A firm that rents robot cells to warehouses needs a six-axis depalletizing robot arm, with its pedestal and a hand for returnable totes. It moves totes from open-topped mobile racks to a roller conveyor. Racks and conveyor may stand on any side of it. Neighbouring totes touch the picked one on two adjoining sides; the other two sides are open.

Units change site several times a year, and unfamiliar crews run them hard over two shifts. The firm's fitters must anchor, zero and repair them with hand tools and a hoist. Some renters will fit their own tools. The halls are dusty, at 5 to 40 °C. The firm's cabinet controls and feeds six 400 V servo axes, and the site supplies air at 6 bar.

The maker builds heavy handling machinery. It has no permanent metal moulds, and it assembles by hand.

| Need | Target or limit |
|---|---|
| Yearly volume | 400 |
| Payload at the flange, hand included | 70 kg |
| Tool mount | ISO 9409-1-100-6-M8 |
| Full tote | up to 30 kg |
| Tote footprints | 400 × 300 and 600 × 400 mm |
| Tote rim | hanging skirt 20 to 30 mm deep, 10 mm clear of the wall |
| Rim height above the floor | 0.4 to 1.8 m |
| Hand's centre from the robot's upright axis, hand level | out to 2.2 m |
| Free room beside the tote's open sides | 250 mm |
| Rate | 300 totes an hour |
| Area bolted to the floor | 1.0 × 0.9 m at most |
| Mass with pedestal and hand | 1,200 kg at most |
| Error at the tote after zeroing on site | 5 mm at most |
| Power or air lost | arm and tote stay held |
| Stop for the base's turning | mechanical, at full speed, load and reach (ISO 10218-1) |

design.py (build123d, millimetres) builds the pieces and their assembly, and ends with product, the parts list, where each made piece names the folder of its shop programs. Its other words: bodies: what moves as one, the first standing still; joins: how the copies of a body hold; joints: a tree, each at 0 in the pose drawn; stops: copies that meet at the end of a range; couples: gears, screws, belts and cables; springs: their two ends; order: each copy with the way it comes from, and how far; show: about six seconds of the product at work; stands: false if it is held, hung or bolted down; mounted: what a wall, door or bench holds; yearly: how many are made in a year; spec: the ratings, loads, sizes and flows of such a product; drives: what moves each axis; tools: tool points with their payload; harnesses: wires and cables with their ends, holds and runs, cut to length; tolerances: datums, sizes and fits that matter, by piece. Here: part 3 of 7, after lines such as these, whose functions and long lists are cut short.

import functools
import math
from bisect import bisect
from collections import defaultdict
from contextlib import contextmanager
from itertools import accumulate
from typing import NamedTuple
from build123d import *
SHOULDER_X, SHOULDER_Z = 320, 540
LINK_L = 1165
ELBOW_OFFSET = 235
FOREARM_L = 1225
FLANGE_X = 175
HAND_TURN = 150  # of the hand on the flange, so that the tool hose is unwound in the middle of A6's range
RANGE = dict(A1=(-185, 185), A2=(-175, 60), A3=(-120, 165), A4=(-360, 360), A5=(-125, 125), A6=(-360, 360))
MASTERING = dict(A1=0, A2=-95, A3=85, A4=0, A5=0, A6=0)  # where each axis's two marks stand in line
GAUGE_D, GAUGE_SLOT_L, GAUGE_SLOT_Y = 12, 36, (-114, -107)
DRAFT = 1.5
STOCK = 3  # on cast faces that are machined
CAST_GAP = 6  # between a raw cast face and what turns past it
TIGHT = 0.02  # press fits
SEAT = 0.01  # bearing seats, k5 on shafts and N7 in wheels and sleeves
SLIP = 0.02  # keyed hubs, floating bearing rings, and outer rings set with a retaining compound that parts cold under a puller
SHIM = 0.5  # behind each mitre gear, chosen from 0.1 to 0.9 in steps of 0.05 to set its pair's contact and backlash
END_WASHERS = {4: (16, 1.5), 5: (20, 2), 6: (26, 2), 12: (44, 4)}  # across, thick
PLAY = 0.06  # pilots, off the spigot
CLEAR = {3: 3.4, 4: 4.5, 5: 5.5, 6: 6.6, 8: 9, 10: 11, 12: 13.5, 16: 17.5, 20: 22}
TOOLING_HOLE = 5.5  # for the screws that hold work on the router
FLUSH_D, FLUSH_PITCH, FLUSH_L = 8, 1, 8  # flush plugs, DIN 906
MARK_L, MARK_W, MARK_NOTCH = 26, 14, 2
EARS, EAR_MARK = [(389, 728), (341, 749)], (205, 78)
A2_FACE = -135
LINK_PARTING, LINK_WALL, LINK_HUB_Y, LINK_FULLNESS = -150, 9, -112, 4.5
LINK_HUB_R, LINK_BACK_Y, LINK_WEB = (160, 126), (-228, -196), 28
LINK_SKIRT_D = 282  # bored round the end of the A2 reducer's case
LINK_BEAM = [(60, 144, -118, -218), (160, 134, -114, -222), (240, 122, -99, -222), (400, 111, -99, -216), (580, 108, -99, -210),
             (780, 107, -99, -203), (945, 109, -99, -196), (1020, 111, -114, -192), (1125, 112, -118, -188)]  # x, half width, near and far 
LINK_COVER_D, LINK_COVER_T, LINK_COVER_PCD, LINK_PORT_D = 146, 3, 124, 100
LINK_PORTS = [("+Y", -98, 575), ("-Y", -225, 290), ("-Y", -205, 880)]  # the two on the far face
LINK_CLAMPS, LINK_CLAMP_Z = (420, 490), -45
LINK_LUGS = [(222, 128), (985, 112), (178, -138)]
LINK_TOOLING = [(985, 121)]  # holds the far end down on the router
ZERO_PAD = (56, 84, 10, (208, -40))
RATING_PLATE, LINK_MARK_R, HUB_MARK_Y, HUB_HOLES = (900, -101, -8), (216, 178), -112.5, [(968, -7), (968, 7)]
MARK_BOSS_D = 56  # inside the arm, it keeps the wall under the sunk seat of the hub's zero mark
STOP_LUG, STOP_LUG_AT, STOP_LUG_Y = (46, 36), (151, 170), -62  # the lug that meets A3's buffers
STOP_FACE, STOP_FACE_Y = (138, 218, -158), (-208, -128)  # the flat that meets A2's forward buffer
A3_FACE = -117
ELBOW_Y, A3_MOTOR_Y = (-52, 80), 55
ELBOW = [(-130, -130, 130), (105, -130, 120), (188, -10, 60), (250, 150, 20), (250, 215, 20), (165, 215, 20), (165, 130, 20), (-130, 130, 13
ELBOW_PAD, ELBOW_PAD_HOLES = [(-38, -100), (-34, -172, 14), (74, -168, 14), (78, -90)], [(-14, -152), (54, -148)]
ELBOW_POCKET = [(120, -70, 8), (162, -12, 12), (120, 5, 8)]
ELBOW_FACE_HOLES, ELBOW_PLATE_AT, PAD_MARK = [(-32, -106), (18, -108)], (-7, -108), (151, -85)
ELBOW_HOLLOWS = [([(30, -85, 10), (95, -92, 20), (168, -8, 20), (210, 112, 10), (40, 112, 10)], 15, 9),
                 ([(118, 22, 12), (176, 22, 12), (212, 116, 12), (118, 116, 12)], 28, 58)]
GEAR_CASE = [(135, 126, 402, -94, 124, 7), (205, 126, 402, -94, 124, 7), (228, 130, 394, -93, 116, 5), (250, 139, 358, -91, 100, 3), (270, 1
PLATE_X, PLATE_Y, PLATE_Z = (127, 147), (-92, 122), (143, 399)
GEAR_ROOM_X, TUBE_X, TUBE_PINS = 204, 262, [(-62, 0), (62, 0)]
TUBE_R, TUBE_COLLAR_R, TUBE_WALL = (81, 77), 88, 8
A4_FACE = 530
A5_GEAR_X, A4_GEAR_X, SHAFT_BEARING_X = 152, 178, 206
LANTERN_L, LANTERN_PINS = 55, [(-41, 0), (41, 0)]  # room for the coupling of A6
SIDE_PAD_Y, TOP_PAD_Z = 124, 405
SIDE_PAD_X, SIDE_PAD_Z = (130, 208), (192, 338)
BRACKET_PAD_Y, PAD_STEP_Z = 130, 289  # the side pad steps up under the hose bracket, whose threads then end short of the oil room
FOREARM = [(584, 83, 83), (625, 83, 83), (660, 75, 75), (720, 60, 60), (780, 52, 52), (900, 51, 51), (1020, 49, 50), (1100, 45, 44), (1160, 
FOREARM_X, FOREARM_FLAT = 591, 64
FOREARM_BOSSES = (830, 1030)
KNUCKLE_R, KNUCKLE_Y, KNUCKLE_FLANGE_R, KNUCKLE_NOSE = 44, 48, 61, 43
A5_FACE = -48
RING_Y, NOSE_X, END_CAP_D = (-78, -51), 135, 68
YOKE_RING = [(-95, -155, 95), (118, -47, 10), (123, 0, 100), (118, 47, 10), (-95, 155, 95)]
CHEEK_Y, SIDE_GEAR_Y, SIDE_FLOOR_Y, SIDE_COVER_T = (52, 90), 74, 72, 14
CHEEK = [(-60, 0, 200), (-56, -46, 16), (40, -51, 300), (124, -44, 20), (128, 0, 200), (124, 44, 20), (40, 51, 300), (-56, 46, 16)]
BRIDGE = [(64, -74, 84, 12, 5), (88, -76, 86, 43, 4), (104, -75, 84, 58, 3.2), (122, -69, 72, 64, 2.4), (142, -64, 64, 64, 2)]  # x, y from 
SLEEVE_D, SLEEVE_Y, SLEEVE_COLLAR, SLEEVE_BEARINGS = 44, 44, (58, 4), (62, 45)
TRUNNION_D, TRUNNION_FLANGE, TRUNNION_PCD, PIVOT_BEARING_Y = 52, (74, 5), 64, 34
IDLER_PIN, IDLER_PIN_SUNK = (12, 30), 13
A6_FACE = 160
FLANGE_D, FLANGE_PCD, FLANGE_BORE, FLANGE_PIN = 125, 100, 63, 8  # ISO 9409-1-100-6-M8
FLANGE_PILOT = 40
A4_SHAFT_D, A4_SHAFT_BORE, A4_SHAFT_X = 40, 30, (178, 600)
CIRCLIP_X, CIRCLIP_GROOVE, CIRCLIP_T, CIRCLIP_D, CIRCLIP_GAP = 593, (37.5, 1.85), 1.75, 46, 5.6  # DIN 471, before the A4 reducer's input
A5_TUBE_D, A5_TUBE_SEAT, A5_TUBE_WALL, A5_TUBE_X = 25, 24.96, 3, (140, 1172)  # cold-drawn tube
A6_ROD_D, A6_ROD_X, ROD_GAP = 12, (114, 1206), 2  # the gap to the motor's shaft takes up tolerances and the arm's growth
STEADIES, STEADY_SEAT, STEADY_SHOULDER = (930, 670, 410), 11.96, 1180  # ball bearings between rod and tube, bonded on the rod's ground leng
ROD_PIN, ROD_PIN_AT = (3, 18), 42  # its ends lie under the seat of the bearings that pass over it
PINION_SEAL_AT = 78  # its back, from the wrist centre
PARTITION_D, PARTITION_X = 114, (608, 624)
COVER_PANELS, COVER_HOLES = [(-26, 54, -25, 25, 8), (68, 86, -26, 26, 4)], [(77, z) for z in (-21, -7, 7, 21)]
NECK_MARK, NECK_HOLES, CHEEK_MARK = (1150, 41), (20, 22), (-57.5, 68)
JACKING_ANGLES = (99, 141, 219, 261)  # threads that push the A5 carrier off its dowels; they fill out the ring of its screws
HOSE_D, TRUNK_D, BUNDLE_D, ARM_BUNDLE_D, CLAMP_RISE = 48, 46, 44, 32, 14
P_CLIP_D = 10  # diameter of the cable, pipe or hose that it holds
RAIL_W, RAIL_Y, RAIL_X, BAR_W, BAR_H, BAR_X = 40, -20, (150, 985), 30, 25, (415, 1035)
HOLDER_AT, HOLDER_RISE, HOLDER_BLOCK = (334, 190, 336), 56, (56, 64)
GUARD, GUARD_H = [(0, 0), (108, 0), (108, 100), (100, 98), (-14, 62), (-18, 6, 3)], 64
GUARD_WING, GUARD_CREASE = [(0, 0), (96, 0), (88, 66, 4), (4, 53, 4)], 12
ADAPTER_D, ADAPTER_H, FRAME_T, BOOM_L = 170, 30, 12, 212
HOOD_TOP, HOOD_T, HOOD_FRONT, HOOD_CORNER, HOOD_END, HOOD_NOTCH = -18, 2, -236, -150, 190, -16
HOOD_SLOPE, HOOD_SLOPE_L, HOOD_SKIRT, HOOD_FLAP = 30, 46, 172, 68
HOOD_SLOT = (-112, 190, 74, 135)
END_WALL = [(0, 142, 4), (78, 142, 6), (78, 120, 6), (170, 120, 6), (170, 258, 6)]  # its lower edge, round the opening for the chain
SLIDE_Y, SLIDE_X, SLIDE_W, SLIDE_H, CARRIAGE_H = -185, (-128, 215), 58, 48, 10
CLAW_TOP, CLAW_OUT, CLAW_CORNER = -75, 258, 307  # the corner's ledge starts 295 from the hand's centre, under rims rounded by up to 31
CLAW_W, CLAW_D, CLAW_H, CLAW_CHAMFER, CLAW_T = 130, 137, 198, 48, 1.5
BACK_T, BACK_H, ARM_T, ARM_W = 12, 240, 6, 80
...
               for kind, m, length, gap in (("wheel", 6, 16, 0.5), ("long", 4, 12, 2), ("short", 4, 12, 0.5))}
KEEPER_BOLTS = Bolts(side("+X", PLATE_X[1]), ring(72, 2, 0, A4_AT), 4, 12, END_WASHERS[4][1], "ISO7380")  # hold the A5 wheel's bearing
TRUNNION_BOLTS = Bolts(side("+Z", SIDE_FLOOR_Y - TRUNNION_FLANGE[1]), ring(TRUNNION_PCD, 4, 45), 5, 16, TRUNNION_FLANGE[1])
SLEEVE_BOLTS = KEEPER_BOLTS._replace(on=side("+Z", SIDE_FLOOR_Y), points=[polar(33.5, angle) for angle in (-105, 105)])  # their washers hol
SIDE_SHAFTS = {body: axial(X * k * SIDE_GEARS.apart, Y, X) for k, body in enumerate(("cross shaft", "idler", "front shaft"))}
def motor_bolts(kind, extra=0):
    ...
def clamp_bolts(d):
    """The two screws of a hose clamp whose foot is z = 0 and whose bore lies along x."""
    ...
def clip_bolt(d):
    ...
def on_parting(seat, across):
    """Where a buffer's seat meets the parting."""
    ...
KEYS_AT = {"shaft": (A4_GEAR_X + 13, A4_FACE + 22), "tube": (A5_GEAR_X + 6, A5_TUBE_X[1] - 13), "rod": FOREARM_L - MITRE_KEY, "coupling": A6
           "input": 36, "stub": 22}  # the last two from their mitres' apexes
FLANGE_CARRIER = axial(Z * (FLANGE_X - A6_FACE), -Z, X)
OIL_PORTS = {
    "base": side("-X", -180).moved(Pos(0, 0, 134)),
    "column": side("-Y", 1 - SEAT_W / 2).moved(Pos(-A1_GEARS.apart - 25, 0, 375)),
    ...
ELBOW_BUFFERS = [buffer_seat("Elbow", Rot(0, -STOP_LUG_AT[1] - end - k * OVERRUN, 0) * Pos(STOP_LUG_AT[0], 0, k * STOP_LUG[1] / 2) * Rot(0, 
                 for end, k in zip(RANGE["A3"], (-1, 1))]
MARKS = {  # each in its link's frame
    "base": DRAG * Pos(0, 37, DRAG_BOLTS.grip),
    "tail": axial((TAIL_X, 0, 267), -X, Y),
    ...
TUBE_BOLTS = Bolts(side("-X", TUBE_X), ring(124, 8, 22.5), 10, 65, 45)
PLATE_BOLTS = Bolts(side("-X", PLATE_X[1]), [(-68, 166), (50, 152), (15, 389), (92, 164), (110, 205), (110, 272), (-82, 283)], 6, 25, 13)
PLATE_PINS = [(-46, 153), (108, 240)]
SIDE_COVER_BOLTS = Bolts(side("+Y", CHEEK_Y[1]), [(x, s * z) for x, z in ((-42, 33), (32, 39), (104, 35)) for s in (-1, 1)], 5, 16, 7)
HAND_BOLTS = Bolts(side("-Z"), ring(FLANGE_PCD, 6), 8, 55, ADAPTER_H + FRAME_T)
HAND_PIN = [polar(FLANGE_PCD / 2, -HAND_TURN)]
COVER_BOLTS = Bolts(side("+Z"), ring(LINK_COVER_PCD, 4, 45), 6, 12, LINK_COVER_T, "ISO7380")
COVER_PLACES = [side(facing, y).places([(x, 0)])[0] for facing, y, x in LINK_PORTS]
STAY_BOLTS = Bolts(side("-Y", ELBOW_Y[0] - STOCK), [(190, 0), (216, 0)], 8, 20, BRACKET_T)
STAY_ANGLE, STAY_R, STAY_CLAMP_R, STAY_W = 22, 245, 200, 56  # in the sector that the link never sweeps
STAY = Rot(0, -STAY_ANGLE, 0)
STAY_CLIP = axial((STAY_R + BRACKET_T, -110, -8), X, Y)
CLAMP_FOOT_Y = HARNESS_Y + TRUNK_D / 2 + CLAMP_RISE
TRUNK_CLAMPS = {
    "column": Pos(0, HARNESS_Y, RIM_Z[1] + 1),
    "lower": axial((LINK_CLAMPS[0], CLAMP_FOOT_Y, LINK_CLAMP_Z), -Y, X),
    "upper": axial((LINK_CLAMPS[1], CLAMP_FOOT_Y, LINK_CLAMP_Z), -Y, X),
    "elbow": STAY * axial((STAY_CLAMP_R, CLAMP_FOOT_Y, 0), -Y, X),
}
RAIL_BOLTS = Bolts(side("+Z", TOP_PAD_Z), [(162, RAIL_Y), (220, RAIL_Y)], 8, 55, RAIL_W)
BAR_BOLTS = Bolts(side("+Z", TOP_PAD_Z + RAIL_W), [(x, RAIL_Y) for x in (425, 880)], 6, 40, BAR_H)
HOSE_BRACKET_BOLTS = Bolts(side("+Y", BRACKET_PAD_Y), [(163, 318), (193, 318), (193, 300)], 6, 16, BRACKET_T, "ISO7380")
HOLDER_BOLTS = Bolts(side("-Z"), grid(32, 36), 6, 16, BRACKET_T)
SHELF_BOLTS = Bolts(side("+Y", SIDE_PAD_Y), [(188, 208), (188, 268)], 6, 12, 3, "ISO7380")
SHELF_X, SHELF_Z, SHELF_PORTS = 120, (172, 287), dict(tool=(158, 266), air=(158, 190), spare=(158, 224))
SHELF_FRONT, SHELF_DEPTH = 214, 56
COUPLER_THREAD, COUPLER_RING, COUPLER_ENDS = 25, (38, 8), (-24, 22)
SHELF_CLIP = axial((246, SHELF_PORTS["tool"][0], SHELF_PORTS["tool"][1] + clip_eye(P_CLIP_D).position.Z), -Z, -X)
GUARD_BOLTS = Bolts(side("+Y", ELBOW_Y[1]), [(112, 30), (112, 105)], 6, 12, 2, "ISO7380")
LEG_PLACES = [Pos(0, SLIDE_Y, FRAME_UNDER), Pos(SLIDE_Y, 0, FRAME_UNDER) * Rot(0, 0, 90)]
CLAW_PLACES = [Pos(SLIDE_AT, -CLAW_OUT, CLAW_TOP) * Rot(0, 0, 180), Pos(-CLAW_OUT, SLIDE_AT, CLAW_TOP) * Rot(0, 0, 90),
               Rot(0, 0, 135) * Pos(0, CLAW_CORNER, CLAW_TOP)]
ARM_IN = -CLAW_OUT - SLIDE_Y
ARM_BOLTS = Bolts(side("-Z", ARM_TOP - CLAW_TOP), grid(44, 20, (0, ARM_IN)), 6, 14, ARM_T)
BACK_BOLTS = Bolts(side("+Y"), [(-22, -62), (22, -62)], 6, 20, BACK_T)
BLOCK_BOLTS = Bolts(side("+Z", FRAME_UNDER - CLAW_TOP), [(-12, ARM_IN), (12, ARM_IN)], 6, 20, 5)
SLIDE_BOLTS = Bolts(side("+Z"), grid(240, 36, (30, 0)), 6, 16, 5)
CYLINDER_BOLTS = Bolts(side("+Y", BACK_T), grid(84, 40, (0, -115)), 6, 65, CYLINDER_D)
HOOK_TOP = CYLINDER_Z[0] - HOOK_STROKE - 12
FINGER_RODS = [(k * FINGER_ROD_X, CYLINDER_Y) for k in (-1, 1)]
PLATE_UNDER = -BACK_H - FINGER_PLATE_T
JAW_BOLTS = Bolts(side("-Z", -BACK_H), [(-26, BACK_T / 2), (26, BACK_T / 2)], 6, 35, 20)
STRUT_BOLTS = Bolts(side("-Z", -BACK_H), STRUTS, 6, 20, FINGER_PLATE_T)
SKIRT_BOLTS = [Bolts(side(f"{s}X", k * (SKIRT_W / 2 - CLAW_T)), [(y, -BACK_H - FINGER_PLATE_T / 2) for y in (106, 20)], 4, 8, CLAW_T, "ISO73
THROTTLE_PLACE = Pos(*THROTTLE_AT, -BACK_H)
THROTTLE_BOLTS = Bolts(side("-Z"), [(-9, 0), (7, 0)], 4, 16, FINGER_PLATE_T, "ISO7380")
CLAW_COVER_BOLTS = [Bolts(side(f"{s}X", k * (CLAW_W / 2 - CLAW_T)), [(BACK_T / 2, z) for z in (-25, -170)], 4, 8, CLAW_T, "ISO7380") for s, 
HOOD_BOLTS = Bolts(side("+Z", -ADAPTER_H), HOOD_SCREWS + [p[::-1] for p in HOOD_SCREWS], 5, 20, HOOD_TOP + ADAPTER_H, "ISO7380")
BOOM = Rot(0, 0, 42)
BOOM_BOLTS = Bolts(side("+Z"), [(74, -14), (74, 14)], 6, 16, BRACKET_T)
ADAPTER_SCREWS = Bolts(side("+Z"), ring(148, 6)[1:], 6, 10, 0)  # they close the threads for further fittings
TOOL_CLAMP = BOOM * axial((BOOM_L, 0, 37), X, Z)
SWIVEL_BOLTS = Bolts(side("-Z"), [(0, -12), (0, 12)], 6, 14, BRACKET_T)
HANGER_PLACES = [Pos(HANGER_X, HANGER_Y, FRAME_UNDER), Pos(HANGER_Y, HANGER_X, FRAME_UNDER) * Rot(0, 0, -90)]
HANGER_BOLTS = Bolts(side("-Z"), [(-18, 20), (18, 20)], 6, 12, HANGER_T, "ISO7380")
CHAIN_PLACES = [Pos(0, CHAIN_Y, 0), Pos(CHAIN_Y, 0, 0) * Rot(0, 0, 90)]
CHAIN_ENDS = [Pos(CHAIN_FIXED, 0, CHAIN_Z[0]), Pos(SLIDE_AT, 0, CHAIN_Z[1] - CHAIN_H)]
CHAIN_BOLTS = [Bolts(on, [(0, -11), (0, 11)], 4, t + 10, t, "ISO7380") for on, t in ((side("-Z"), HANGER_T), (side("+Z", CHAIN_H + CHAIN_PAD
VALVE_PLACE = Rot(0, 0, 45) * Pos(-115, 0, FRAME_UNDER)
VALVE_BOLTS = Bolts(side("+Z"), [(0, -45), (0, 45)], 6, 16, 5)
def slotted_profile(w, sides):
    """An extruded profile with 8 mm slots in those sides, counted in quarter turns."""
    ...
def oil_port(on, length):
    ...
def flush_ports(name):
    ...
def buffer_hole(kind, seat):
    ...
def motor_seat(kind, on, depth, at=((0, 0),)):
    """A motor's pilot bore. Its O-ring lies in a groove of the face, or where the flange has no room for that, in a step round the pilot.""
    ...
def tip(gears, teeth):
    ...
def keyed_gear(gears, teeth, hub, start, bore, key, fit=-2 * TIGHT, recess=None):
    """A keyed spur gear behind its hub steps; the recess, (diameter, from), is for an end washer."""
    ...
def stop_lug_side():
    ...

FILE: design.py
def gauge_slots():
    """Their middles; each ends under its gauge pin."""
    pins = point(Rot(0, -MASTERING["A2"], 0), EARS[0][0] - SHOULDER_X, 0, EARS[0][1] - SHOULDER_Z), point(ELBOW_SHIFT * Rot(0, MASTERING["A3"], 0), side("+Y").at(*ELBOW_PAD_HOLES[1]))
    return [(pin.X + GAUGE_D - GAUGE_SLOT_L / 2, pin.Z) for pin in pins]

@functools.cache
def link_casting():
    parting = side("+Y", LINK_PARTING)
    with BuildPart() as link:
        skin([(x, -half, half, far - LINK_PARTING, near - LINK_PARTING, LINK_FULLNESS) for x, half, near, far in LINK_BEAM], Plane(Y * LINK_PARTING, X, Y))
        for x, z in LINK_LUGS:
            cast_pad(parting, rect(42, 64, 18, (x, z - math.copysign(12, z))), 14, 38, 4)
        for x, r, back, face in zip((0, LINK_L), LINK_HUB_R, LINK_BACK_Y, (A2_FACE, A3_FACE)):
            hub = [axial(X * x, Y)]
            spun([(0, LINK_HUB_Y + STOCK), (r - 3, LINK_HUB_Y + STOCK, 10), (r, LINK_PARTING), (r - 4, back, 12), (0, back)], hub)
            spun([(0, back - 5), (r - 19, back - 5), (r - 26, face - LINK_WEB - 7, 12), (0, face - LINK_WEB - 7)], hub, Mode.SUBTRACT)
        skirt, floor = LINK_SKIRT_D / 2 - STOCK, A2_FACE + 4 + STOCK
        spun([(0, -90), (skirt, -90), (skirt - 1, floor, 2), (0, floor)], [axial((0, 0, 0), Y)], Mode.SUBTRACT)
        for facing, y, x in LINK_PORTS:
            spun([(0, -30), (LINK_COVER_D / 2 + 3, -30), (LINK_COVER_D / 2, 2), (0, 2)], side(facing, y).places([(x, 0)]))
        for x in LINK_CLAMPS:
            slab(side("-Y", -185), rect(44, 104, 12, (x, LINK_CLAMP_Z)), -185 - TRUNK_CLAMPS["lower"].position.Y + STOCK, 3)
        slab(side("+Y", -130), rect(*ZERO_PAD), 34, 3, 2)
        for at in gauge_slots():
            slab(side("+Y", -126), rect(GAUGE_SLOT_L + 16, GAUGE_D + 16, 10, at), 126 + GAUGE_SLOT_Y[1], 3, 2)
        rear, front, face = STOP_FACE
        cast_pad(parting, span(rear - 5, front + 5, face, -90, 5), LINK_PARTING - STOP_FACE_Y[0], STOP_FACE_Y[1] - LINK_PARTING, 2)
        slab(stop_lug_side(), rect(STOP_LUG[0] + 4, STOP_LUG[1] + 4, 5), STOP_LUG_Y - LINK_PARTING, DRAFT, 2)
    return link.part


@functools.cache
def link_core():
    rows = [(x, -half + LINK_WALL, half - LINK_WALL, far + LINK_WALL - LINK_PARTING, near - LINK_WALL - LINK_PARTING, LINK_FULLNESS - 0.5) for x, half, near, far in LINK_BEAM[1:-1]]
    with BuildPart() as core:
        skin(rows, Plane(Y * LINK_PARTING, X, Y))
        for facing, y, x in LINK_PORTS:
            spun([(0, -50), (LINK_PORT_D / 2 + 2, -50), (LINK_PORT_D / 2 - 2, 40), (0, 40)], side(facing, y).places([(x, 0)]))
        rod(64, -50, 50, stop_lug_side().places([(0, 0)]), Mode.SUBTRACT)
        spun([(0, -LINK_WALL), (MARK_BOSS_D / 2, -LINK_WALL, 4), (MARK_BOSS_D / 2 + 1, 20), (0, 20)], [MARKS["hub"]], Mode.SUBTRACT)
    return core.part


@piece
def make_link_arm():
    with BuildPart() as link:
        add(link_casting())
        add(link_core(), mode=Mode.SUBTRACT)
        spot_faced(side("+Y", A3_FACE + 4), 2 * LINK_HUB_R[1] - 30, "elbow hub", [(LINK_L, 0)])
        spot_faced(side("+Y", A2_FACE + 4), LINK_SKIRT_D, "shoulder hub", stock=26)
        for axis, shift, face in (("A2", Location(), A2_FACE), ("A3", ELBOW_SHIFT, A3_FACE)):
            bored(side("+Y", face + 4).moved(shift), REDUCERS[axis].carrier + PLAY, 4, f"{axis} carrier's seat", fit=True)
            CARRIER_BOLTS[axis].moved(shift * REDUCER_AT[axis]).clear(12)
            CARRIER_PINS[axis].moved(shift * REDUCER_AT[axis]).ream()
            oil_port(OIL_PORTS[axis], LINK_WEB + 6)
        for place in COVER_PLACES:
            spot_faced(side("+Z").moved(place), LINK_COVER_D + 4, "cover's face")
            tapped(COVER_BOLTS.on.moved(place), COVER_BOLTS.points, COVER_BOLTS.m, 20, 20)
        for clamp in ("lower", "upper"):
            faced(side("+Z").moved(TRUNK_CLAMPS[clamp]), rect(80, 140), "clamp's pad")
            clamp_bolts(TRUNK_D).moved(TRUNK_CLAMPS[clamp]).tap()
        rod(TOOLING_HOLE, -20, 45, side("+Y", LINK_PARTING).places(LINK_TOOLING), Mode.SUBTRACT)
        x, y, z = RATING_PLATE
        faced(side("+Y", y), rect(24, 70, 5, (x, z)), "rating plate's seat", 4)
        faced(side("+Y", HUB_MARK_Y), rect(MARK_L + 8, MARK_W + 10, 5, tuple(MARKS["hub"].position)[::2]), "zero mark's seat", 10)
        tapped(side("+Y", -100), HUB_HOLES, 5, 16, 16)
        for at in gauge_slots():
            faced(side("+Y", GAUGE_SLOT_Y[0]), rect(GAUGE_SLOT_L, GAUGE_D, GAUGE_D / 2, at), "gauge pin's slot")
        tapped(side("+Y", -96), grid(18, 18, (ZERO_PAD[3][0], ZERO_PAD[3][1] + 12)), 5, 6)
    return link.part


@piece
def make_link_cover():
    with BuildPart() as cover:
        panel(side("+Z"), rect(LINK_COVER_D, LINK_COVER_D, LINK_COVER_D / 2), LINK_COVER_T)
        COVER_BOLTS.clear()
    return cover.part


@piece
def make_rating_plate():
    with BuildPart() as plate:
        panel(side("+Z"), rect(64, 18, 2), 1)
    return plate.part


@piece
def make_zero_mark():
    """It is read by its notches, and bonded on in line with its mate while the arm stands in the mastering jig."""
    x, y, n = MARK_L / 2, MARK_W / 2, MARK_NOTCH
    half = [(x, -y, 1), (x, -n / 2), (x - n, 0), (x, n / 2), (x, y, 1), (n / 2, y), (0, y - n), (-n / 2, y)]
    with BuildPart() as plate:
        panel(side("+Z"), half + [(-u, -v, *r) for u, v, *r in half], 1)
    return plate.part


# ======== Elbow
@functools.cache
def elbow_casting():
    parting = side("+Y")
    with BuildPart() as elbow:
        with BuildPart():
            skin([(x, -z1, -z0, y0, y1, n) for x, z0, z1, y0, y1, n in GEAR_CASE], Plane((0, 0, 0), X, Y))
            for low, face in ((SIDE_PAD_Z[0], SIDE_PAD_Y), (PAD_STEP_Z - 10, BRACKET_PAD_Y)):
                cast_pad(parting, span(*SIDE_PAD_X, low, SIDE_PAD_Z[1], 12), 20, face + STOCK, 3)
            cast_pad(parting, span(130, 234, 345, TOP_PAD_Z + 5, 8), 48, 12, 3)
            lean(X, PLATE_X[1] - 5, TUBE_X + 5, Y)
        cast_pad(parting, ELBOW, STOCK - ELBOW_Y[0], ELBOW_Y[1], 12)
        slab(side("-Y", ELBOW_Y[1] + 1), rect(194, 194, 44), ELBOW_Y[1] + 1 - A3_MOTOR_Y - STOCK, 4, 3, Mode.SUBTRACT)
        slab(side("-Y", ELBOW_Y[1] + 1), ELBOW_POCKET, 60, 2, 3, Mode.SUBTRACT)
        cast_pad(parting, ELBOW_PAD, 30, 8, 4)
        inner, outer = ([(*on_parting(seat, k * across), 4) for seat, k in zip(ELBOW_BUFFERS, (-1, 1))] for across in (-24, 24))
        radius, middle = STOP_LUG_AT[0], STOP_LUG_AT[1] + sum(RANGE["A3"]) / 2 - 180
        back = [(*polar(radius + 22, middle + turn), 40) for turn in (12, -12)]
        slab(parting.flipped(), [outer[0], *back, outer[1], inner[1], (*polar(radius - 19, middle), 100), inner[0]], 100, DRAFT)  # bears A3's buffers
    return elbow.part


@functools.cache
def elbow_core():
    rear, pilot, body = side("+X"), MOTORS["Elbow"].pilot / 2 - STOCK, REDUCERS["A3"].body / 2 - STOCK
    with BuildPart() as core:
        spun([(0, 100), (pilot - 2, 100), (pilot, 26), (body - 9, 26, 10), (body - 9, -17), (body, -17), (body - 2, -90), (0, -90)], [axial((0, 0, 0), Y)])
        for corners, below, above in ELBOW_HOLLOWS:
            cast_pad(side("+Y"), corners, below, above)
        for at, gears, teeth in ((A4_AT, A4_GEARS, A4_GEARS.wheel), (A4_PINION_AT, A4_GEARS, A4_GEARS.pinion), (A5_PINION_AT, A5_GEARS, A5_GEARS.pinion)):
            rod(tip(gears, teeth) + 6, PLATE_X[1] - 45, GEAR_ROOM_X, rear.places([at]))
        spun([(0, GEAR_ROOM_X - 1), (27, GEAR_ROOM_X - 1), (27, 226), (45, 232), (45, TUBE_X + 45), (0, TUBE_X + 45)], rear.places([A4_AT]))
        rod(56, GEAR_ROOM_X - 20, 234, rear.places([(8, 332)]))
    return core.part


@piece
def make_elbow_housing():
    back, rear, front = side("-Y", ELBOW_Y[0]), side("-X", PLATE_X[1]), side("+X", TUBE_X).moved(ARM_LINE)
    with BuildPart() as elbow:
        add(elbow_casting())
        add(elbow_core(), mode=Mode.SUBTRACT)
        spot_faced(back, REDUCERS["A3"].outside + 4, "reducer's face")
        bored(back, REDUCERS["A3"].body + PLAY, 38, "reducer's pilot", fit=True)
        CASE_BOLTS["A3"].moved(REDUCER_AT["A3"]).tap()
        CASE_PINS["A3"].moved(REDUCER_AT["A3"]).ream()
        for seat in ELBOW_BUFFERS:
            buffer_hole("Elbow", seat)
        STAY_BOLTS.moved(STAY).tap()
        faced(side("+Y", A3_MOTOR_Y), rect(186, 186, 16), "motor's face", ELBOW_Y[1] - A3_MOTOR_Y + 2)
        motor_seat("Elbow", side("+Y", A3_MOTOR_Y), 10)
        motor_bolts("Elbow").moved(MOTOR_AT["A3"]).tap()
        faced(HOSE_BRACKET_BOLTS.on, span(120, 235, PAD_STEP_Z - 30, 360), "hose bracket's pad")
        faced(SHELF_BOLTS.on, span(120, 235, 170, PAD_STEP_Z), "shelf's pad")
        for bolts in (HOSE_BRACKET_BOLTS, SHELF_BOLTS, GUARD_BOLTS):
            bolts.tap()
        tapped(side("+Y", 8), ELBOW_PAD_HOLES[:1], 12, 38, 38)
        drilled(side("+Y", 8), ELBOW_PAD_HOLES[1:], GAUGE_D, 38, ream=True)
        tapped(side("+Y", ELBOW_Y[1]), ELBOW_FACE_HOLES, 8, 12)
        faced(rear, span(-120, 150, PLATE_Z[0] - 1, 430), "motor plate's face", PLATE_X[1] - PLATE_X[0] + 2)
        PLATE_BOLTS.tap()
        drilled(rear, PLATE_PINS, 6, 12, True, True)
        bored(side("-X", GEAR_ROOM_X), 62 + SLIP, SHAFT_BEARING_X + 12 - GEAR_ROOM_X, "A4 shaft's bearing", [A4_AT], True)
        bored(side("-X", SHAFT_BEARING_X + 12), SEALS["A4"][1], SEALS["A4"][2] + 2, "A4 shaft's seal", [A4_AT], True)
        TUBE_BOLTS.moved(ARM_LINE).clear(TUBE_X - TUBE_BOLTS.grip - GEAR_ROOM_X)
        spot_faced(front, 260, "arm tube's face")
        drilled(front, TUBE_PINS, 8, 12, True, True)
        faced(RAIL_BOLTS.on, span(120, 260, -120, 150), "rail's pad")
        RAIL_BOLTS.tap()
        oil_port(OIL_PORTS["elbow"], 24)
        for port in ("gear case", "gear case drain"):
            oil_port(OIL_PORTS[port], 16)
    return elbow.part


@piece
def make_motor_plate():
    thick = PLATE_X[1] - PLATE_X[0]
    rear, front = side("-X", PLATE_X[0]), side("+X", PLATE_X[1])
    with BuildPart() as plate:
        billet(rear, span(*PLATE_Y, *PLATE_Z, 36), thick)
        motor_seat("Wrist", rear, thick, [A4_PINION_AT, A5_PINION_AT])
        bored(rear, 56, thick, "passage for A6", [A4_AT])
        bored(front, 62 + SLIP, 12, "A5 wheel's bearing", [A4_AT], True)
        KEEPER_BOLTS.tap()
        for axis, extra in (("A4", 0), ("A5", 0), ("A6", LANTERN_L)):
            motor_bolts("Wrist", extra).moved(MOTOR_AT[axis]).tap(thick)
        PLATE_BOLTS.clear(thick - PLATE_BOLTS.grip)
        drilled(rear, PLATE_PINS + [(y, z + ELBOW_OFFSET) for z, y in LANTERN_PINS], 6, thick, ream=True)
    return plate.part


@piece
def make_lantern():
    motor, seat = MOTORS["Wrist"], side("-Z")
    with BuildPart() as lantern:
        billet(seat, rect(motor.square + 4, motor.square + 4, 12), LANTERN_L)
        motor_seat("Wrist", seat, 8)
        bored(seat.raised(-8), 56, LANTERN_L - 8, "room for the coupling")
        drilled(seat, motor_bolts("Wrist").points, CLEAR[motor.screw], LANTERN_L)
        drilled(side("+Z", LANTERN_L), LANTERN_PINS, 6, 12, True, True)
    return lantern.part


@functools.cache
def tube_casting():
    with BuildPart() as tube:
        spun([(0, TUBE_X - 10), (TUBE_COLLAR_R, TUBE_X - 10), (TUBE_COLLAR_R, TUBE_X + 20, 3), (TUBE_R[0] + 0.5, TUBE_X + 24, 5),
              (TUBE_R[1], A4_FACE + 10), (0, A4_FACE + 10)], [axial((0, 0, 0), X)])
        lean(X, TUBE_X - 4, A4_FACE + 6, Z)
    return tube.part


@functools.cache
def tube_core():
    with BuildPart() as core:
        spun([(0, TUBE_X - 40), (39, TUBE_X - 40), (41, TUBE_X - STOCK), (41, TUBE_X + 34), (TUBE_R[0] - TUBE_WALL, TUBE_X + 40, 12), (TUBE_R[1] - TUBE_WALL, A4_FACE - 34, 12),
              (26, A4_FACE - 28), (26, A4_FACE + 40), (0, A4_FACE + 40)], [axial((0, 0, 0), X)])
    return core.part


@piece
def make_arm_tube():
    rear, front = side("-X", TUBE_X), side("+X", A4_FACE + 2)
    with BuildPart() as tube:
        add(tube_casting())
        add(tube_core(), mode=Mode.SUBTRACT)
        spot_faced(rear, 210, "joint face")
        TUBE_BOLTS.tap()
        drilled(rear, TUBE_PINS, 8, 12, True, True)
        spot_faced(front, 190, "end face")
        bored(front, REDUCERS["A4"].carrier + PLAY, 2, "A4 carrier's seat", fit=True)
        CARRIER_BOLTS["A4"].moved(REDUCER_AT["A4"]).tap()
        CARRIER_PINS["A4"].moved(REDUCER_AT["A4"]).ream()
        bored(side("+X", A4_FACE), SEALS["A4"][1], A4_SEAL_SUNK, "A4 shaft's seal", fit=True)
        tapped(side("+Y", TUBE_R[0]), grid(12, 20, (468, 0)), 4, 14, 14)
        faced(side("+Y", TUBE_R[1] - 2), span(A4_FACE - 50, A4_FACE + 30, -40, 40), "flat for the zero mark")
    return tube.part


@piece
def make_a4_shaft():
    (rear, front), collar = A4_SHAFT_X, SHAFT_BEARING_X + 12
    with BuildPart() as shaft:
        turned([(A4_SHAFT_D + SEAT, rear, collar), (SEALS["A4"][0], collar, A4_FACE), (A4_SHAFT_D + SEAT, A4_FACE, front)], [(A4_SHAFT_BORE, rear, front)],
               cones={A4_FACE: SEAL_LEADS["A4"]})
        for z in KEYS_AT["shaft"]:
            key_seat(A4_SHAFT_D, KEYS["shaft"], z)
        ring_groove(*CIRCLIP_GROOVE, CIRCLIP_X)
    return shaft.part


@piece
def make_a4_wheel():  # z = 0 on its bearing, and rearward
    hub = SHAFT_BEARING_X - A4_GEAR_X - A4_GEARS.width
    with BuildPart() as wheel:
        keyed_gear(A4_GEARS, A4_GEARS.wheel, [(52, 0, hub)], hub, A4_SHAFT_D, KEYS["shaft"][0])
        tapped(side("+Z", hub + A4_GEARS.width), ring(80, 2), 8, A4_GEARS.width, A4_GEARS.width)  # for a puller
    return wheel.part


@piece
def make_a5_wheel():
    with BuildPart() as wheel:
        keyed_gear(A5_GEARS, A5_GEARS.wheel, [(40 + SEAT, PLATE_X[1] - 12, PLATE_X[1]), (47, PLATE_X[1], A5_GEAR_X)], A5_GEAR_X, A5_TUBE_SEAT, KEYS["tube"][0], SLIP)
    return wheel.part


@piece
def make_a5_tube():  # its seal track is induction-hardened and ground
    with BuildPart() as tube:
        turned([(A5_TUBE_SEAT, *A5_TUBE_X)], [(A5_TUBE_D - 2 * A5_TUBE_WALL, *A5_TUBE_X)], cones={A5_TUBE_X[0]: SEAL_LEADS["A5"]})
        bored(side("-Z", A5_TUBE_X[0]), *SEALS["A6"][1:], "A6 seal's seat", fit=True)
        for z in KEYS_AT["tube"]:
            key_seat(A5_TUBE_SEAT, KEYS["tube"], z)
    return tube.part


@piece
def make_a6_rod():  # its seal tracks are induction-hardened and ground
    with BuildPart() as shaft:
        turned([(STEADY_SEAT, A6_ROD_X[0], STEADY_SHOULDER), (A6_ROD_D, STEADY_SHOULDER, A6_ROD_X[1])], cones={A6_ROD_X[0]: SEAL_LEADS["A6"]})
        for kind in ("rod", "coupling"):
            key_seat(A6_ROD_D, KEYS[kind], KEYS_AT[kind])
        drilled(side("+X", A6_ROD_D / 2), [(0, FOREARM_L - ROD_PIN_AT)], ROD_PIN[0], A6_ROD_D)
    return shaft.part


@piece
def make_partition():
    """Closes the A4 reducer's oil room, and bears the long shafts at half their length: they whirl above 11000 rpm, and run at 4860"""
    (rear, front), (_, seal, deep), (_, race, wide) = PARTITION_X, SEALS["A5"], BEARINGS[6805]
    with BuildPart() as wall:
        turned([(PARTITION_D + 3 * TIGHT, rear, front)], [(seal, rear, rear + deep), (33, rear + deep, front - wide), (race + SLIP, front - wide, front)])
        tapped(side("-Z", rear), ring(80, 2), 6, 9)  # for a puller
    return wall.part


@piece
def make_coupling():  # fast on the motor's shaft by a set screw on the key
    (shaft, _, key), flange = MOTORS["Wrist"].shaft, MOTOR_AT["A6"].position.X
    rear, middle, front = flange + SHAFT_SHOULDER, A6_ROD_X[0] - ROD_GAP / 2, PLATE_X[1] - 14
    with BuildPart() as sleeve:
        turned([(shaft + 2 * HUB_WALL, rear, front)], [(shaft + SLIP, rear, middle), (A6_ROD_D, middle, front)])
        keyway(shaft, key, rear, front)
        tapped(side("+X", shaft / 2 + HUB_WALL), [(0, flange + SET_SCREW_AT)], 5, HUB_WALL, HUB_WALL)
    return sleeve.part


# ======== Forearm and wrist
@functools.cache
def forearm_casting():
    with BuildPart() as arm:
        skin([(x, -w, w, -h, h, 2.05) for x, w, h in FOREARM])
        spun([(0, -20), (40, -20), (40, KNUCKLE_NOSE - 1), (29, KNUCKLE_NOSE + 10), (0, KNUCKLE_NOSE + 10)], [axial(X * FOREARM_L, X)])  # bevelled to clear the yoke's bridge
        lean(X, FOREARM_X - 4, FOREARM_L + KNUCKLE_NOSE + 4, Z)
        with BuildPart():
            spun([(0, A5_FACE - 10), (KNUCKLE_FLANGE_R, A5_FACE - 10), (KNUCKLE_FLANGE_R, A5_FACE + 15, 3), (KNUCKLE_R, A5_FACE + 18), (KNUCKLE_R, KNUCKLE_Y + 8), (0, KNUCKLE_Y + 8)],
                 [axial(X * FOREARM_L, Y)])
            lean(Y, A5_FACE - 6, KNUCKLE_Y + 4, Z)
        spun([(0, 30), (30, 30), (12, 68, 3), (0, 68)], [Pos(x, 0, 0) for x in FOREARM_BOSSES])
    return arm.part


@functools.cache
def forearm_core():
    with BuildPart() as core:
        spun([(0, FOREARM_X - 60), (54, FOREARM_X - 60), (54, 680, 100), (44, 760, 100), (41, 1020), (34, 1125, 10), (23.5, 1141), (23.5, 1152), (29, 1153),
              (29, FOREARM_L + 95), (0, FOREARM_L + 95)], [axial((0, 0, 0), X)])
    return core.part


@piece
def make_forearm():
    rear, nose = side("-X", FOREARM_X), side("+X", FOREARM_L + KNUCKLE_NOSE)
    far, near = side("-Y", A5_FACE - 2).moved(WRIST_CENTRE), side("+Y", KNUCKLE_Y).moved(WRIST_CENTRE)
    screws = CASE_BOLTS["A4"].moved(REDUCER_AT["A4"])
    with BuildPart() as arm:
        add(forearm_casting())
        add(forearm_core(), mode=Mode.SUBTRACT)
        spot_faced(far, 150, "A5 flange")
        bored(far, REDUCERS["A5"].carrier + PLAY, 2, "A5 carrier's seat", fit=True)
        bored(far.raised(-2), BEARINGS[16008][1] + SLIP, 12, "A5 mitre wheel's bearing", fit=True)
        bored(far.raised(-14), 65, 28, "room for the A5 mitre wheel")
        spot_faced(near, 110, "bearing's face")
        bored(near, BEARINGS[6810][1] + SLIP, KNUCKLE_Y - PIVOT_BEARING_Y, "yoke's bearing and seal", fit=True)
        bored(near.raised(PIVOT_BEARING_Y - KNUCKLE_Y), 60, 25, "room for the A6 mitre")
        for facing, level in (("+Y", 1), ("-Y", -1), ("+Z", 1), ("-Z", -1)):
            faced(side(facing, level * FOREARM_FLAT), span(FOREARM_X + screws.grip, 740, -75, 75), "flat for the screws", 22)
        spot_faced(rear, 200, "joint face")
        bored(rear, REDUCERS["A4"].body + PLAY, 5, "A4 reducer's pilot", fit=True)
        bored(rear.raised(-5), PARTITION_D, PARTITION_X[1] - FOREARM_X - 5, "partition's seat", fit=True)
        drilled(screws.on.flipped(), screws.points, CLEAR[screws.m], screws.grip)
        spot_faced(nose, END_CAP_D + 3, "nose", stock=20)
        bored(nose, END_CAP_D, 8, "end cap's seat", fit=True)
        bored(nose.raised(-8), 66, KNUCKLE_NOSE + MITRE_BEARING - 8, "way for the A5 mitre pinion")
        bored(side("+X", FOREARM_L - MITRE_BEARING), 62 + SLIP, 24 + SHIM, "pinion's bearings", fit=True)
        bored(side("+X", FOREARM_L - PINION_SEAL_AT + 8), SEALS["Pinion"][1], 8, "pinion's seal", fit=True, lead=False)  # beyond a chamfer mill's reach: its edge is broken by hand
        CARRIER_BOLTS["A5"].moved(WRIST_CENTRE * REDUCER_AT["A5"]).tap(19)
        CARRIER_PINS["A5"].moved(WRIST_CENTRE * REDUCER_AT["A5"]).ream()
        CASE_PINS["A4"].moved(REDUCER_AT["A4"]).ream()
        faced(side("+Y", NECK_MARK[1]), rect(MARK_L + 4, 60, 9, (NECK_MARK[0], 0)), "zero mark's seat", 6)
        flush_ports("forearm")
        tapped(side("+Y", NECK_MARK[1]), grid(*NECK_HOLES, (NECK_MARK[0], 0)), 3, 4)
        CARRIER_BOLTS["A5"]._replace(points=[polar(49, angle) for angle in JACKING_ANGLES]).moved(WRIST_CENTRE * REDUCER_AT["A5"]).tap(19)
        tapped(side("+Z", 68), [(x, 0) for x in FOREARM_BOSSES], 8, 14)
    return arm.part


@functools.cache
def yoke_casting():
    with BuildPart() as yoke:
        skin([(x, y0, y1, -h, h, n) for x, y0, y1, h, n in BRIDGE])
        lean(X, BRIDGE[0][0] + 0.5, NOSE_X + 4, Z)
        with BuildPart():
            slab(side("+Y", RING_Y[0] - 10), YOKE_RING, 45)
            lean(Y, RING_Y[0] - 4, RING_Y[1], Z)
        with BuildPart():
            slab(side("+Y", CHEEK_Y[0] - 5), CHEEK, 60)
            lean(Y, CHEEK_Y[0], CHEEK_Y[1] + 4, Z)
    return yoke.part


@functools.cache
def yoke_core():
    with BuildPart() as core:
        rod(REDUCERS["A5"].body - 22, RING_Y[0] - 35, RING_Y[1] + 30, [axial((0, 0, 0), Y)])
        spun([(0, 102), (21, 102), (21, NOSE_X - 14), (49, NOSE_X - 14), (49, NOSE_X + 50), (0, NOSE_X + 50)], [axial((0, 0, 0), X)])
        rod(SLEEVE_D - 2 * STOCK, 7, CHEEK_Y[1] + 40, [axial(X * 2 * SIDE_GEARS.apart, Y)])
    return core.part

@piece
def make_yoke():
    far, near, floor, nose = side("-Y", RING_Y[0]), side("+Y", CHEEK_Y[1]), side("+Y", SIDE_FLOOR_Y), side("+X", NOSE_X)
    front, keepers = [(2 * SIDE_GEARS.apart, 0)], SLEEVE_BOLTS.moved(SIDE_SHAFTS["front shaft"])
    deep, (flange, flange_t), (collar, collar_t) = CHEEK_Y[1] - SIDE_FLOOR_Y, TRUNNION_FLANGE, SLEEVE_COLLAR
    with BuildPart() as yoke:
        add(yoke_casting())
        add(yoke_core(), mode=Mode.SUBTRACT)
        faced(far, span(-125, 160, -125, 125), "A5 reducer's face")
        bored(far, REDUCERS["A5"].body + PLAY, RING_Y[1] - RING_Y[0] + 1, "A5 reducer's pilot", fit=True)
        bored(side("-Y", RING_Y[1] + 1), 2 * (KNUCKLE_FLANGE_R + CAST_GAP), 22, "room for the forearm's flange")
        ring_bolts = CASE_BOLTS["A5"].moved(REDUCER_AT["A5"])
        for through in (0, RING_Y[1] - RING_Y[0]):  # blind where the bridge stands behind them
            ring_bolts._replace(points=[p for p in ring_bolts.points if (ring_bolts.on.at(*p).X < BRIDGE[0][0]) == bool(through)]).tap(through)
        faced(near, span(-85, 150, -75, 75), "cover's face")
        pocket(near, rect(2 * SIDE_GEARS.apart + 55, 55, 27.5, (SIDE_GEARS.apart, 0)), deep, "gear pocket")
        bored(near, flange + 0.5, deep + flange_t, "trunnion's flange")
        bored(floor.raised(-flange_t), TRUNNION_D, SIDE_FLOOR_Y - flange_t - CHEEK_Y[0] + 1, "trunnion's seat", fit=True)
        TRUNNION_BOLTS.moved(SIDE_SHAFTS["cross shaft"]).tap(SIDE_FLOOR_Y - flange_t - CHEEK_Y[0])
        bored(near, collar + 0.5, deep + collar_t, "sleeve's collar", front)
        bored(floor.raised(-collar_t), SLEEVE_D, SIDE_FLOOR_Y - collar_t - 4, "sleeve's seat and room for the mitre", front, True)
        bored(keepers.on.raised(deep), END_WASHERS[keepers.m][0] + 1, deep, "keepers' seats", keepers.points)
        keepers.tap()
        drilled(floor, [(SIDE_GEARS.apart, 0)], IDLER_PIN[0], IDLER_PIN_SUNK, True, True)
        SIDE_COVER_BOLTS.tap()
        spot_faced(nose, 170, "A6 reducer's face")
        bored(nose, REDUCERS["A6"].body + PLAY, 16, "A6 reducer's pilot", fit=True)
        bored(nose.raised(-16), 48, 20, "way for the mitre")
        CASE_BOLTS["A6"].moved(REDUCER_AT["A6"]).tap()
        for axis in ("A5", "A6"):
            CASE_PINS[axis].moved(REDUCER_AT[axis]).ream()
        pocket(near, span(-100, CHEEK_MARK[0], -60, 60), CHEEK_Y[1] - CHEEK_Y[0] + 1, "flat for the zero mark")
        flush_ports("yoke")
    return yoke.part


@functools.cache
def side_cover_casting():
    with BuildPart() as cover:
        slab(side("+Y", CHEEK_Y[1] - 2), CHEEK, SIDE_COVER_T + 2, 5, 6)
        for raised in COVER_PANELS:
            slab(side("+Y", CHEEK_Y[1] + SIDE_COVER_T), span(*raised), 1.5, 30)
    return cover.part


@piece
def make_side_cover():
    with BuildPart() as cover:
        add(side_cover_casting())
        faced(side("-Y", CHEEK_Y[1]), span(-85, 150, -75, 75), "joint face")
        pocket(side("-Y", CHEEK_Y[1]), rect(2 * SIDE_GEARS.apart + 52, 52, 22, (SIDE_GEARS.apart, 0)), 6, "room for the gears")
        SIDE_COVER_BOLTS.clear(SIDE_COVER_T - SIDE_COVER_BOLTS.grip)
        tapped(side("+Y", CHEEK_Y[1] + SIDE_COVER_T + 1.5), COVER_HOLES, 3, 5)
    return cover.part


@piece
def make_wrist_cap():  # in the A5 reducer's frame
    reducer, bolts = REDUCERS["A5"], CASE_BOLTS["A5"]
    seat, rim, end = -reducer.flange[1], -reducer.flange[0] - bolts.grip, -reducer.length - 2
    with BuildPart() as cap:
        turned([(reducer.body + 8, end - FLUSH_L, rim), (reducer.outside - 2, rim, seat)], [(0, end - FLUSH_L, end), (reducer.body + PLAY, end, seat)])
        flush_ports("wrist cap")
        drilled(side("-Z", rim), bolts.points, CLEAR[bolts.m], seat - rim)
    return cap.part


def cartridge_bore(start):
    """The outer rings of a side pinion's bearings slide in and are bonded, so that only the shaft's fit takes from their play."""
    return [(BEARINGS[6001][1] + SLIP, start, SIDE_FLOOR_Y - 2), (24, SIDE_FLOOR_Y - 2, SIDE_FLOOR_Y)]


@piece
def make_trunnion():
    """It slides through cheek, seal and bearing until its flange seats, on sealant like its screws; two more screws jack it out again for shimming"""
    (flange, thick), nose, seat = TRUNNION_FLANGE, PIVOT_BEARING_Y - SEAL_LEADS["Pivot"][1], TRUNNION_BOLTS.on.origin.Z
    with BuildPart() as trunnion:
        turned([(SEALS["Pivot"][0] - SLIP, nose, CHEEK_Y[0] - 1), (TRUNNION_D - SLIP, CHEEK_Y[0] - 1, seat), (flange, seat, SIDE_FLOOR_Y)], cartridge_bore(nose),
               cones={nose: SEAL_LEADS["Pivot"]})
        TRUNNION_BOLTS.clear()
        tapped(side("+Z", SIDE_FLOOR_Y), ring(TRUNNION_PCD, 2, 90), TRUNNION_BOLTS.m, thick, thick)
    return trunnion.part


@piece
def make_sleeve():
    collar, thick = SLEEVE_COLLAR
    with BuildPart() as sleeve:
        turned([(SLEEVE_D - SLIP, SLEEVE_Y, SIDE_FLOOR_Y - thick), (collar, SIDE_FLOOR_Y - thick, SIDE_FLOOR_Y)], cartridge_bore(SLEEVE_Y))
    return sleeve.part


@piece
def make_side_pinion():
    end = SIDE_GEAR_Y + SIDE_GEARS.width
    with BuildPart() as pinion:
        turned([(A6_ROD_D + SEAT, MITRE_BOLTS["long"].on.origin.Z, SIDE_FLOOR_Y - 2), (16, SIDE_FLOOR_Y - 2, SIDE_GEAR_Y), (tip(SIDE_GEARS, SIDE_GEARS.pinion), SIDE_GEAR_Y, end)])
        key_seat(A6_ROD_D, KEYS["rod"], MITRE_KEY)
        MITRE_BOLTS["long"].tap()
        spur_teeth(SIDE_GEARS.module, SIDE_GEARS.pinion, SIDE_GEAR_Y, end)
    return pinion.part


@piece
def make_idler():
    width = SIDE_GEARS.width
    with BuildPart() as idler:
        turned([(tip(SIDE_GEARS, SIDE_GEARS.wheel), 0, width)], [(28 - SEAT, 0, width - 2), (24, width - 2, width)])
        spur_teeth(SIDE_GEARS.module, SIDE_GEARS.wheel, 0, width)
    return idler.part


@piece
def make_tool_flange():  # ISO 9409-1-100-6-M8; z = 0 is the tool's face
    thick = FLANGE_X - A6_FACE
    with BuildPart() as flange:
        turned([(FLANGE_D, 0, thick)], [(FLANGE_BORE, 0, 6), (FLANGE_PILOT + 0.03, 6, thick)])
        CARRIER_BOLTS["A6"].moved(FLANGE_CARRIER).clear(thick - CARRIER_BOLTS["A6"].grip)
        HAND_BOLTS.tap(thick)
        drilled(side("-Z"), HAND_PIN, FLANGE_PIN, thick, ream=True)
        pins = CARRIER_PINS["A6"].moved(FLANGE_CARRIER)
        drilled(pins.on.flipped().raised(thick), pins.points, pins.d, thick, ream=True)
        drilled(side("-Y", -FLANGE_D / 2).moved(Rot(0, 0, -HAND_TURN)), [(0, thick - 5)], 3, 2, True)  # A6's zero mark
    return flange.part


# ======== Brackets of the harness and the tool hose
@piece
def make_stay():
    t, w = STAY_BOLTS.grip, STAY_W
    with BuildPart() as stay:
        root = panel(STAY_BOLTS.on, [(176, -w / 2, 8), (STAY_R - t, -w / 2), (STAY_R - t, w / 2), (176, w / 2, 8)], t)
        reach, back = STAY_BOLTS.on.origin.Y - 4 * t - CLAMP_FOOT_Y, STAY_R - t - STAY_CLAMP_R
        web = fold(root, (STAY_R - t, -w / 2), (STAY_R - t, w / 2), 90, reach)
        fold(web, (0, reach), (w, reach), 90, [(0, 0), (w, 0), (w, back - 18, 6), (w + 20, back - 18, 8), (w + 20, back + 18, 8), (-20, back + 18, 8), (-20, back - 18, 8), (0, back - 18, 6)])
        STAY_BOLTS.clear()
        clamp_bolts(TRUNK_D).moved(TRUNK_CLAMPS["elbow"]).within(STAY).tap(t)
        clip_bolt(ARM_BUNDLE_D).moved(STAY_CLIP).tap(t)
        drilled(side("-Y", CLAMP_FOOT_Y), STAY_BOLTS.points, 8, t)  # for the driver
    return stay.part


@piece
def make_hose_rail():
    with BuildPart() as rail:
        slab(side("+X", RAIL_X[0]).moved(Pos(0, RAIL_Y, TOP_PAD_Z + RAIL_W / 2)), slotted_profile(RAIL_W, (0, 2)), RAIL_X[1] - RAIL_X[0])
        RAIL_BOLTS.clear()
        BAR_BOLTS.tap()
    return rail.part


@piece
def make_hose_bracket():
    t, (x, y, z) = HOSE_BRACKET_BOLTS.grip, HOLDER_AT
    rear, start, front = PLATE_X[1] + 4, x - 84, x + HOLDER_BLOCK[0] / 2
    reach = y + HOLDER_BLOCK[1] / 2 - BRACKET_PAD_Y - 2 * t
    with BuildPart() as bracket:
        root = panel(HOSE_BRACKET_BOLTS.on, [(rear, 290, 4), (208, 290, 4), (214, z + t, 8), (front, z + t), (front, z + 38, 10), (rear, z + 38, 6)], t)
        seat = fold(root, (start, z + t), (front, z + t), 90, reach)
        fold(seat, (0, reach), (front - start, reach), -90, [(0, 0), (front - start, 0), (front - start, 28, 6), (0, 28, 6)])
        HOSE_BRACKET_BOLTS.clear()
        HOLDER_BOLTS.moved(Pos(HOLDER_AT)).clear()
    return bracket.part


@piece
def make_shelf():
    t = SHELF_BOLTS.grip
    edge, (low, high), (x, _, z) = SHELF_X + 2 * t, SHELF_Z, SHELF_CLIP.position
    tab = [(x + 12, z - t), (x - 12, z - t)]
    with BuildPart() as shelf:
        root = panel(SHELF_BOLTS.on, [(edge, low), (SHELF_FRONT, low, 6), (SHELF_FRONT, z - 28, 6), (x + 12, z - 28, 6), *tab,
                                      (SHELF_FRONT, z - t, 3), (SHELF_FRONT, high, 6), (edge, high)], t)
        fold(root, (edge, low), (edge, high), 90, [(0, 0), (high - low, 0), (high - low, SHELF_DEPTH, 6), (0, SHELF_DEPTH, 6)])
        fold(root, *tab, 90, [(0, 0), (24, 0), (24, 50, 6), (0, 50, 6)])
        SHELF_BOLTS.clear()
        clip_bolt(P_CLIP_D).moved(SHELF_CLIP).tap(t)
        tapped(side("-X", SHELF_X), [SHELF_PORTS["tool"]], COUPLER_THREAD, t, t, 1)
        tapped(side("-X", SHELF_X), [SHELF_PORTS["air"], SHELF_PORTS["spare"]], 14, t, t, 1)
    return shelf.part


@piece
def make_guard():
    t = GUARD_BOLTS.grip
    with BuildPart() as guard:
        foot = panel(GUARD_BOLTS.on, [(103, 0, 4), (123, 0), (123, 125), (103, 125, 4)], t)
        wall = fold(foot, (123, 0), (123, 125), 90, GUARD_H)
        top = fold(wall, (0, GUARD_H), (GUARD[1][0], GUARD_H), -90, GUARD)
        fold(top, GUARD[3], GUARD[4], -90, 58)
        fold(top, (GUARD[1][0], 4), GUARD[2], GUARD_CREASE, GUARD_WING)
        GUARD_BOLTS.clear()
    return guard.part


# ======== Hand
@piece
def make_adapter():
    with BuildPart() as adapter:
        turned([(FLANGE_BORE - PLAY, -ADAPTER_H - 5, -ADAPTER_H), (122, -ADAPTER_H, -14), (ADAPTER_D, -14, 0), (FLANGE_BORE - PLAY, 0, 5)], [(45, -ADAPTER_H - 5, 5)])
        drilled(side("+Z"), HAND_BOLTS.points, CLEAR[HAND_BOLTS.m], ADAPTER_H)
        drilled(side("+Z"), HAND_PIN, FLANGE_PIN, ADAPTER_H, ream=True)
        BOOM_BOLTS.moved(BOOM).tap(14)
        ADAPTER_SCREWS.moved(BOOM).tap(14)
    return adapter.part


@piece
def make_hand_frame():
    top = side("+Z", -ADAPTER_H)
    half = [(HOOD_CORNER + 4, HOOD_FRONT + 14, 12), (HOOD_END - 10, HOOD_FRONT + 14, 12), (HOOD_END - 10, HOOD_NOTCH - 14, 12)]
    windows = [span(-30, 135, -140, -75, 14), span(-20, 135, -208, -170, 14)]
    with BuildPart() as frame:
        billet(top, half + [(y, x, r) for x, y, r in half[::-1]], FRAME_T)
        for corners in (*windows, *([(y, x, r) for x, y, r in window] for window in windows)):
            pocket(top, corners, FRAME_T, "window")
        bored(top, FLANGE_BORE, FRAME_T, "adapter's pilot", fit=True)
        drilled(top, HAND_BOLTS.points, CLEAR[HAND_BOLTS.m], FRAME_T)
        drilled(top, HAND_PIN, FLANGE_PIN, FRAME_T, ream=True)
        for bolts in (*(SLIDE_BOLTS.moved(leg) for leg in LEG_PLACES), BLOCK_BOLTS.moved(CLAW_PLACES[2]), VALVE_BOLTS.moved(VALVE_PLACE)):
            bolts.clear(FRAME_T - bolts.grip)
        for bolts in (HOOD_BOLTS, *(HANGER_BOLTS.moved(place) for place in HANGER_PLACES)):
            bolts.tap(FRAME_T)
    return frame.part


@piece
def make_hood():
    """Roof, corner flap and both sloped end walls, from one blank."""
    top, front = Side(Z * HOOD_TOP, X, Y, -Z), HOOD_FRONT + HOOD_T
    half = [(HOOD_CORNER, front), (HOOD_END, front), (HOOD_END, HOOD_NOTCH)]
    width = HOOD_NOTCH - front
    with BuildPart() as hood:
        roof = panel(top, half + [p[::-1] for p in half[::-1]], HOOD_T)
        fold(roof, (front + 3, HOOD_CORNER - 3), (HOOD_CORNER - 3, front + 3), 90, HOOD_FLAP)
        for k in (1, -1):
            slope = fold(roof, half[1][::k], half[2][::k], HOOD_SLOPE, HOOD_SLOPE_L)
            fold(slope, (0, HOOD_SLOPE_L), (width, HOOD_SLOPE_L), 90 - HOOD_SLOPE, [(0, 0), *END_WALL, (width, END_WALL[-1][1], 4), (width, 0)])
        drilled(top.flipped(), [(0, 0)], 128, HOOD_T)
        drilled(top.flipped(), HOOD_BOLTS.points, CLEAR[HOOD_BOLTS.m], HOOD_T)
    return hood.part


@piece
def make_hood_wall():
    """The slotted wall in front of a slide; it is welded to the hood's edge and ground flush."""
    knee, shoulder = (2 * HOOD_T * math.tan(math.radians(angle / 2)) for angle in (HOOD_SLOPE, 90 - HOOD_SLOPE))
    reach, fall = polar(knee + HOOD_SLOPE_L + shoulder, HOOD_SLOPE, (HOOD_END + knee, 0))
    face = Side(Vector(0, -HOOD_T / 2, HOOD_TOP), X, -Z, Y)
    with BuildPart() as wall:
        panel(face, [(HOOD_CORNER, 0), (HOOD_END + knee, 0, 2 * HOOD_T), (reach, fall, 2 * HOOD_T), (reach, HOOD_SKIRT, 2), (HOOD_CORNER, HOOD_SKIRT, 4)], HOOD_T)
        slab(face, span(*HOOD_SLOT, 6), HOOD_T, mode=Mode.SUBTRACT)
    return wall.part


@piece
def make_boom():
    t = BOOM_BOLTS.grip
    edge = BOOM_L - 2 * t
    with BuildPart() as boom:
        root = panel(side("+Z"), [(65, -25, 4), (edge, -25), (edge, 25), (65, 25, 4)], t)
        fold(root, (edge, -25), (edge, 25), 90, [(0, 0), (50, 0), (50, 46, 8), (0, 46, 8)])
        fold(root, (88, -25), (edge - 12, -25), 90, 30)
        BOOM_BOLTS.clear()
        SWIVEL_BOLTS.moved(TOOL_CLAMP).within(BOOM).clear()
    return boom.part


@piece
def make_corner_block():
    with BuildPart() as block:
        billet(BLOCK_BOLTS.on, rect(60, 36, 4, (0, ARM_IN)), SLIDE_H + CARRIAGE_H)
        BLOCK_BOLTS.tap()
        ARM_BOLTS.tap()
    return block.part


@piece
def make_chain_tray():
    t = HANGER_T
    drop, wing = HANGER_H - 4 * t, HANGER_L / 2 - 30
    with BuildPart() as tray:
        top = panel(HANGER_BOLTS.on, [(-30, 2 * t), (30, 2 * t), (30, 30, 4), (-30, 30, 4)], t)
        web = fold(top, (-30, 2 * t), (30, 2 * t), 90, [(0, 0), (60, 0), (60, 70), (60 + wing, 110, 6), (60 + wing, drop), (-wing, drop), (-wing, 110, 6), (0, 70)])
        fold(web, (-wing, drop), (60 + wing, drop), -90, [(0, 0), (HANGER_L, 0), (HANGER_L, HANGER_FLOOR, 4), (0, HANGER_FLOOR, 4)])
        for at in (CHAIN_FIXED - HANGER_X, HANGER_X - CHAIN_FIXED):
            CHAIN_BOLTS[0].moved(Pos(at, CHAIN_Y - HANGER_Y, t - HANGER_H)).clear()
        HANGER_BOLTS.clear()
    return tray.part


@piece
def make_claw_arm(sliding):
    """A sliding claw's arm has a cranked tail that draws the chain."""
    edge, heel, drop = -2 * ARM_T, ARM_IN - 34, CHAIN_DROP - CHAIN_PAD - 3 * ARM_T
    tail = heel + CLAW_OUT + CHAIN_Y - 3 * ARM_T + 22
    with BuildPart() as arm:
        root = panel(ARM_BOLTS.on, [(-ARM_W / 2, ARM_IN - 20, 5), (-12, heel), (12, heel), (ARM_W / 2, ARM_IN - 20, 5), (ARM_W / 2, edge), (-ARM_W / 2, edge)], ARM_T)
        fold(root, (-ARM_W / 2, edge), (ARM_W / 2, edge), 90, 38)
        if sliding:
            web = fold(root, (-12, heel), (12, heel), 90, drop)
            fold(web, (0, drop), (24, drop), -90, [(0, 0), (24, 0), (24, tail, 4), (0, tail, 4)])
            CHAIN_BOLTS[1].moved(CHAIN_PLACES[0] * CHAIN_ENDS[1]).within(CLAW_PLACES[0]).clear()
        ARM_BOLTS.clear()
        BACK_BOLTS.tap(ARM_T)
    return arm.part


@piece
def make_back_plate():
    face = side("+Y", BACK_T)
    with BuildPart() as plate:
        billet(face, span(CLAW_T - CLAW_W / 2, CLAW_W / 2 - CLAW_T, -BACK_H, -4, 3), BACK_T)
        for half, low, high in ((36, -50, -12), (33, -148, -74), (46, -212, -156)):
            pocket(face, span(-half, half, low, high, 11), BACK_T - 3, "lightening pocket")
        BACK_BOLTS.clear()
        CYLINDER_BOLTS.tap(BACK_T)
        drilled(face, [(k * CLAW_HOSE_AT[0], CLAW_HOSE_AT[1]) for k in (-1, 1)], 12, BACK_T)
        for bolts in (JAW_BOLTS, *CLAW_COVER_BOLTS):
            bolts.tap()
    return plate.part


@piece
def make_finger_plate():
    """Guides the finger's rods; it has holes for both places of the cylinder."""
    top, half = side("+Z", -BACK_H), SKIRT_W / 2 - CLAW_T
    with BuildPart() as plate:
        billet(top, span(-half, half, SKIRT_Y[0], SKIRT_Y[1] - 2 * CLAW_T, 4), FINGER_PLATE_T)
        for out in HOOK_OUT[1:]:
            bored(top, BUSH[1], FINGER_PLATE_T, "seats of the guide bushes", [(x, y + out) for x, y in FINGER_RODS], fit=True)
        for bolts in (JAW_BOLTS, THROTTLE_BOLTS.moved(THROTTLE_PLACE), *(STRUT_BOLTS.moved(Pos(0, out, 0)) for out in HOOK_OUT[1:])):
            drilled(bolts.on.flipped(), bolts.points, CLEAR[bolts.m], FINGER_PLATE_T)
        for bolts in SKIRT_BOLTS:
            bolts.tap()
    return plate.part


@piece
def make_jaw():  # reaches over the tote's rim
    with BuildPart() as jaw:
        billet(side("-Z", PLATE_UNDER - JAW_H), span(-JAW_W / 2, JAW_W / 2, *JAW_Y, 5), JAW_H)
        JAW_BOLTS.beyond(FINGER_PLATE_T).clear(FINGER_PLATE_T + JAW_H - JAW_BOLTS.grip)
    return jaw.part


@piece
def make_finger_rod():
    length = HOOK_TOP - FINGER_Z[1]
    with BuildPart() as guide:
        rod(FINGER_ROD_D, 0, length, bore=FINGER_ROD_D - 2 * FINGER_ROD_WALL)
    return guide.part
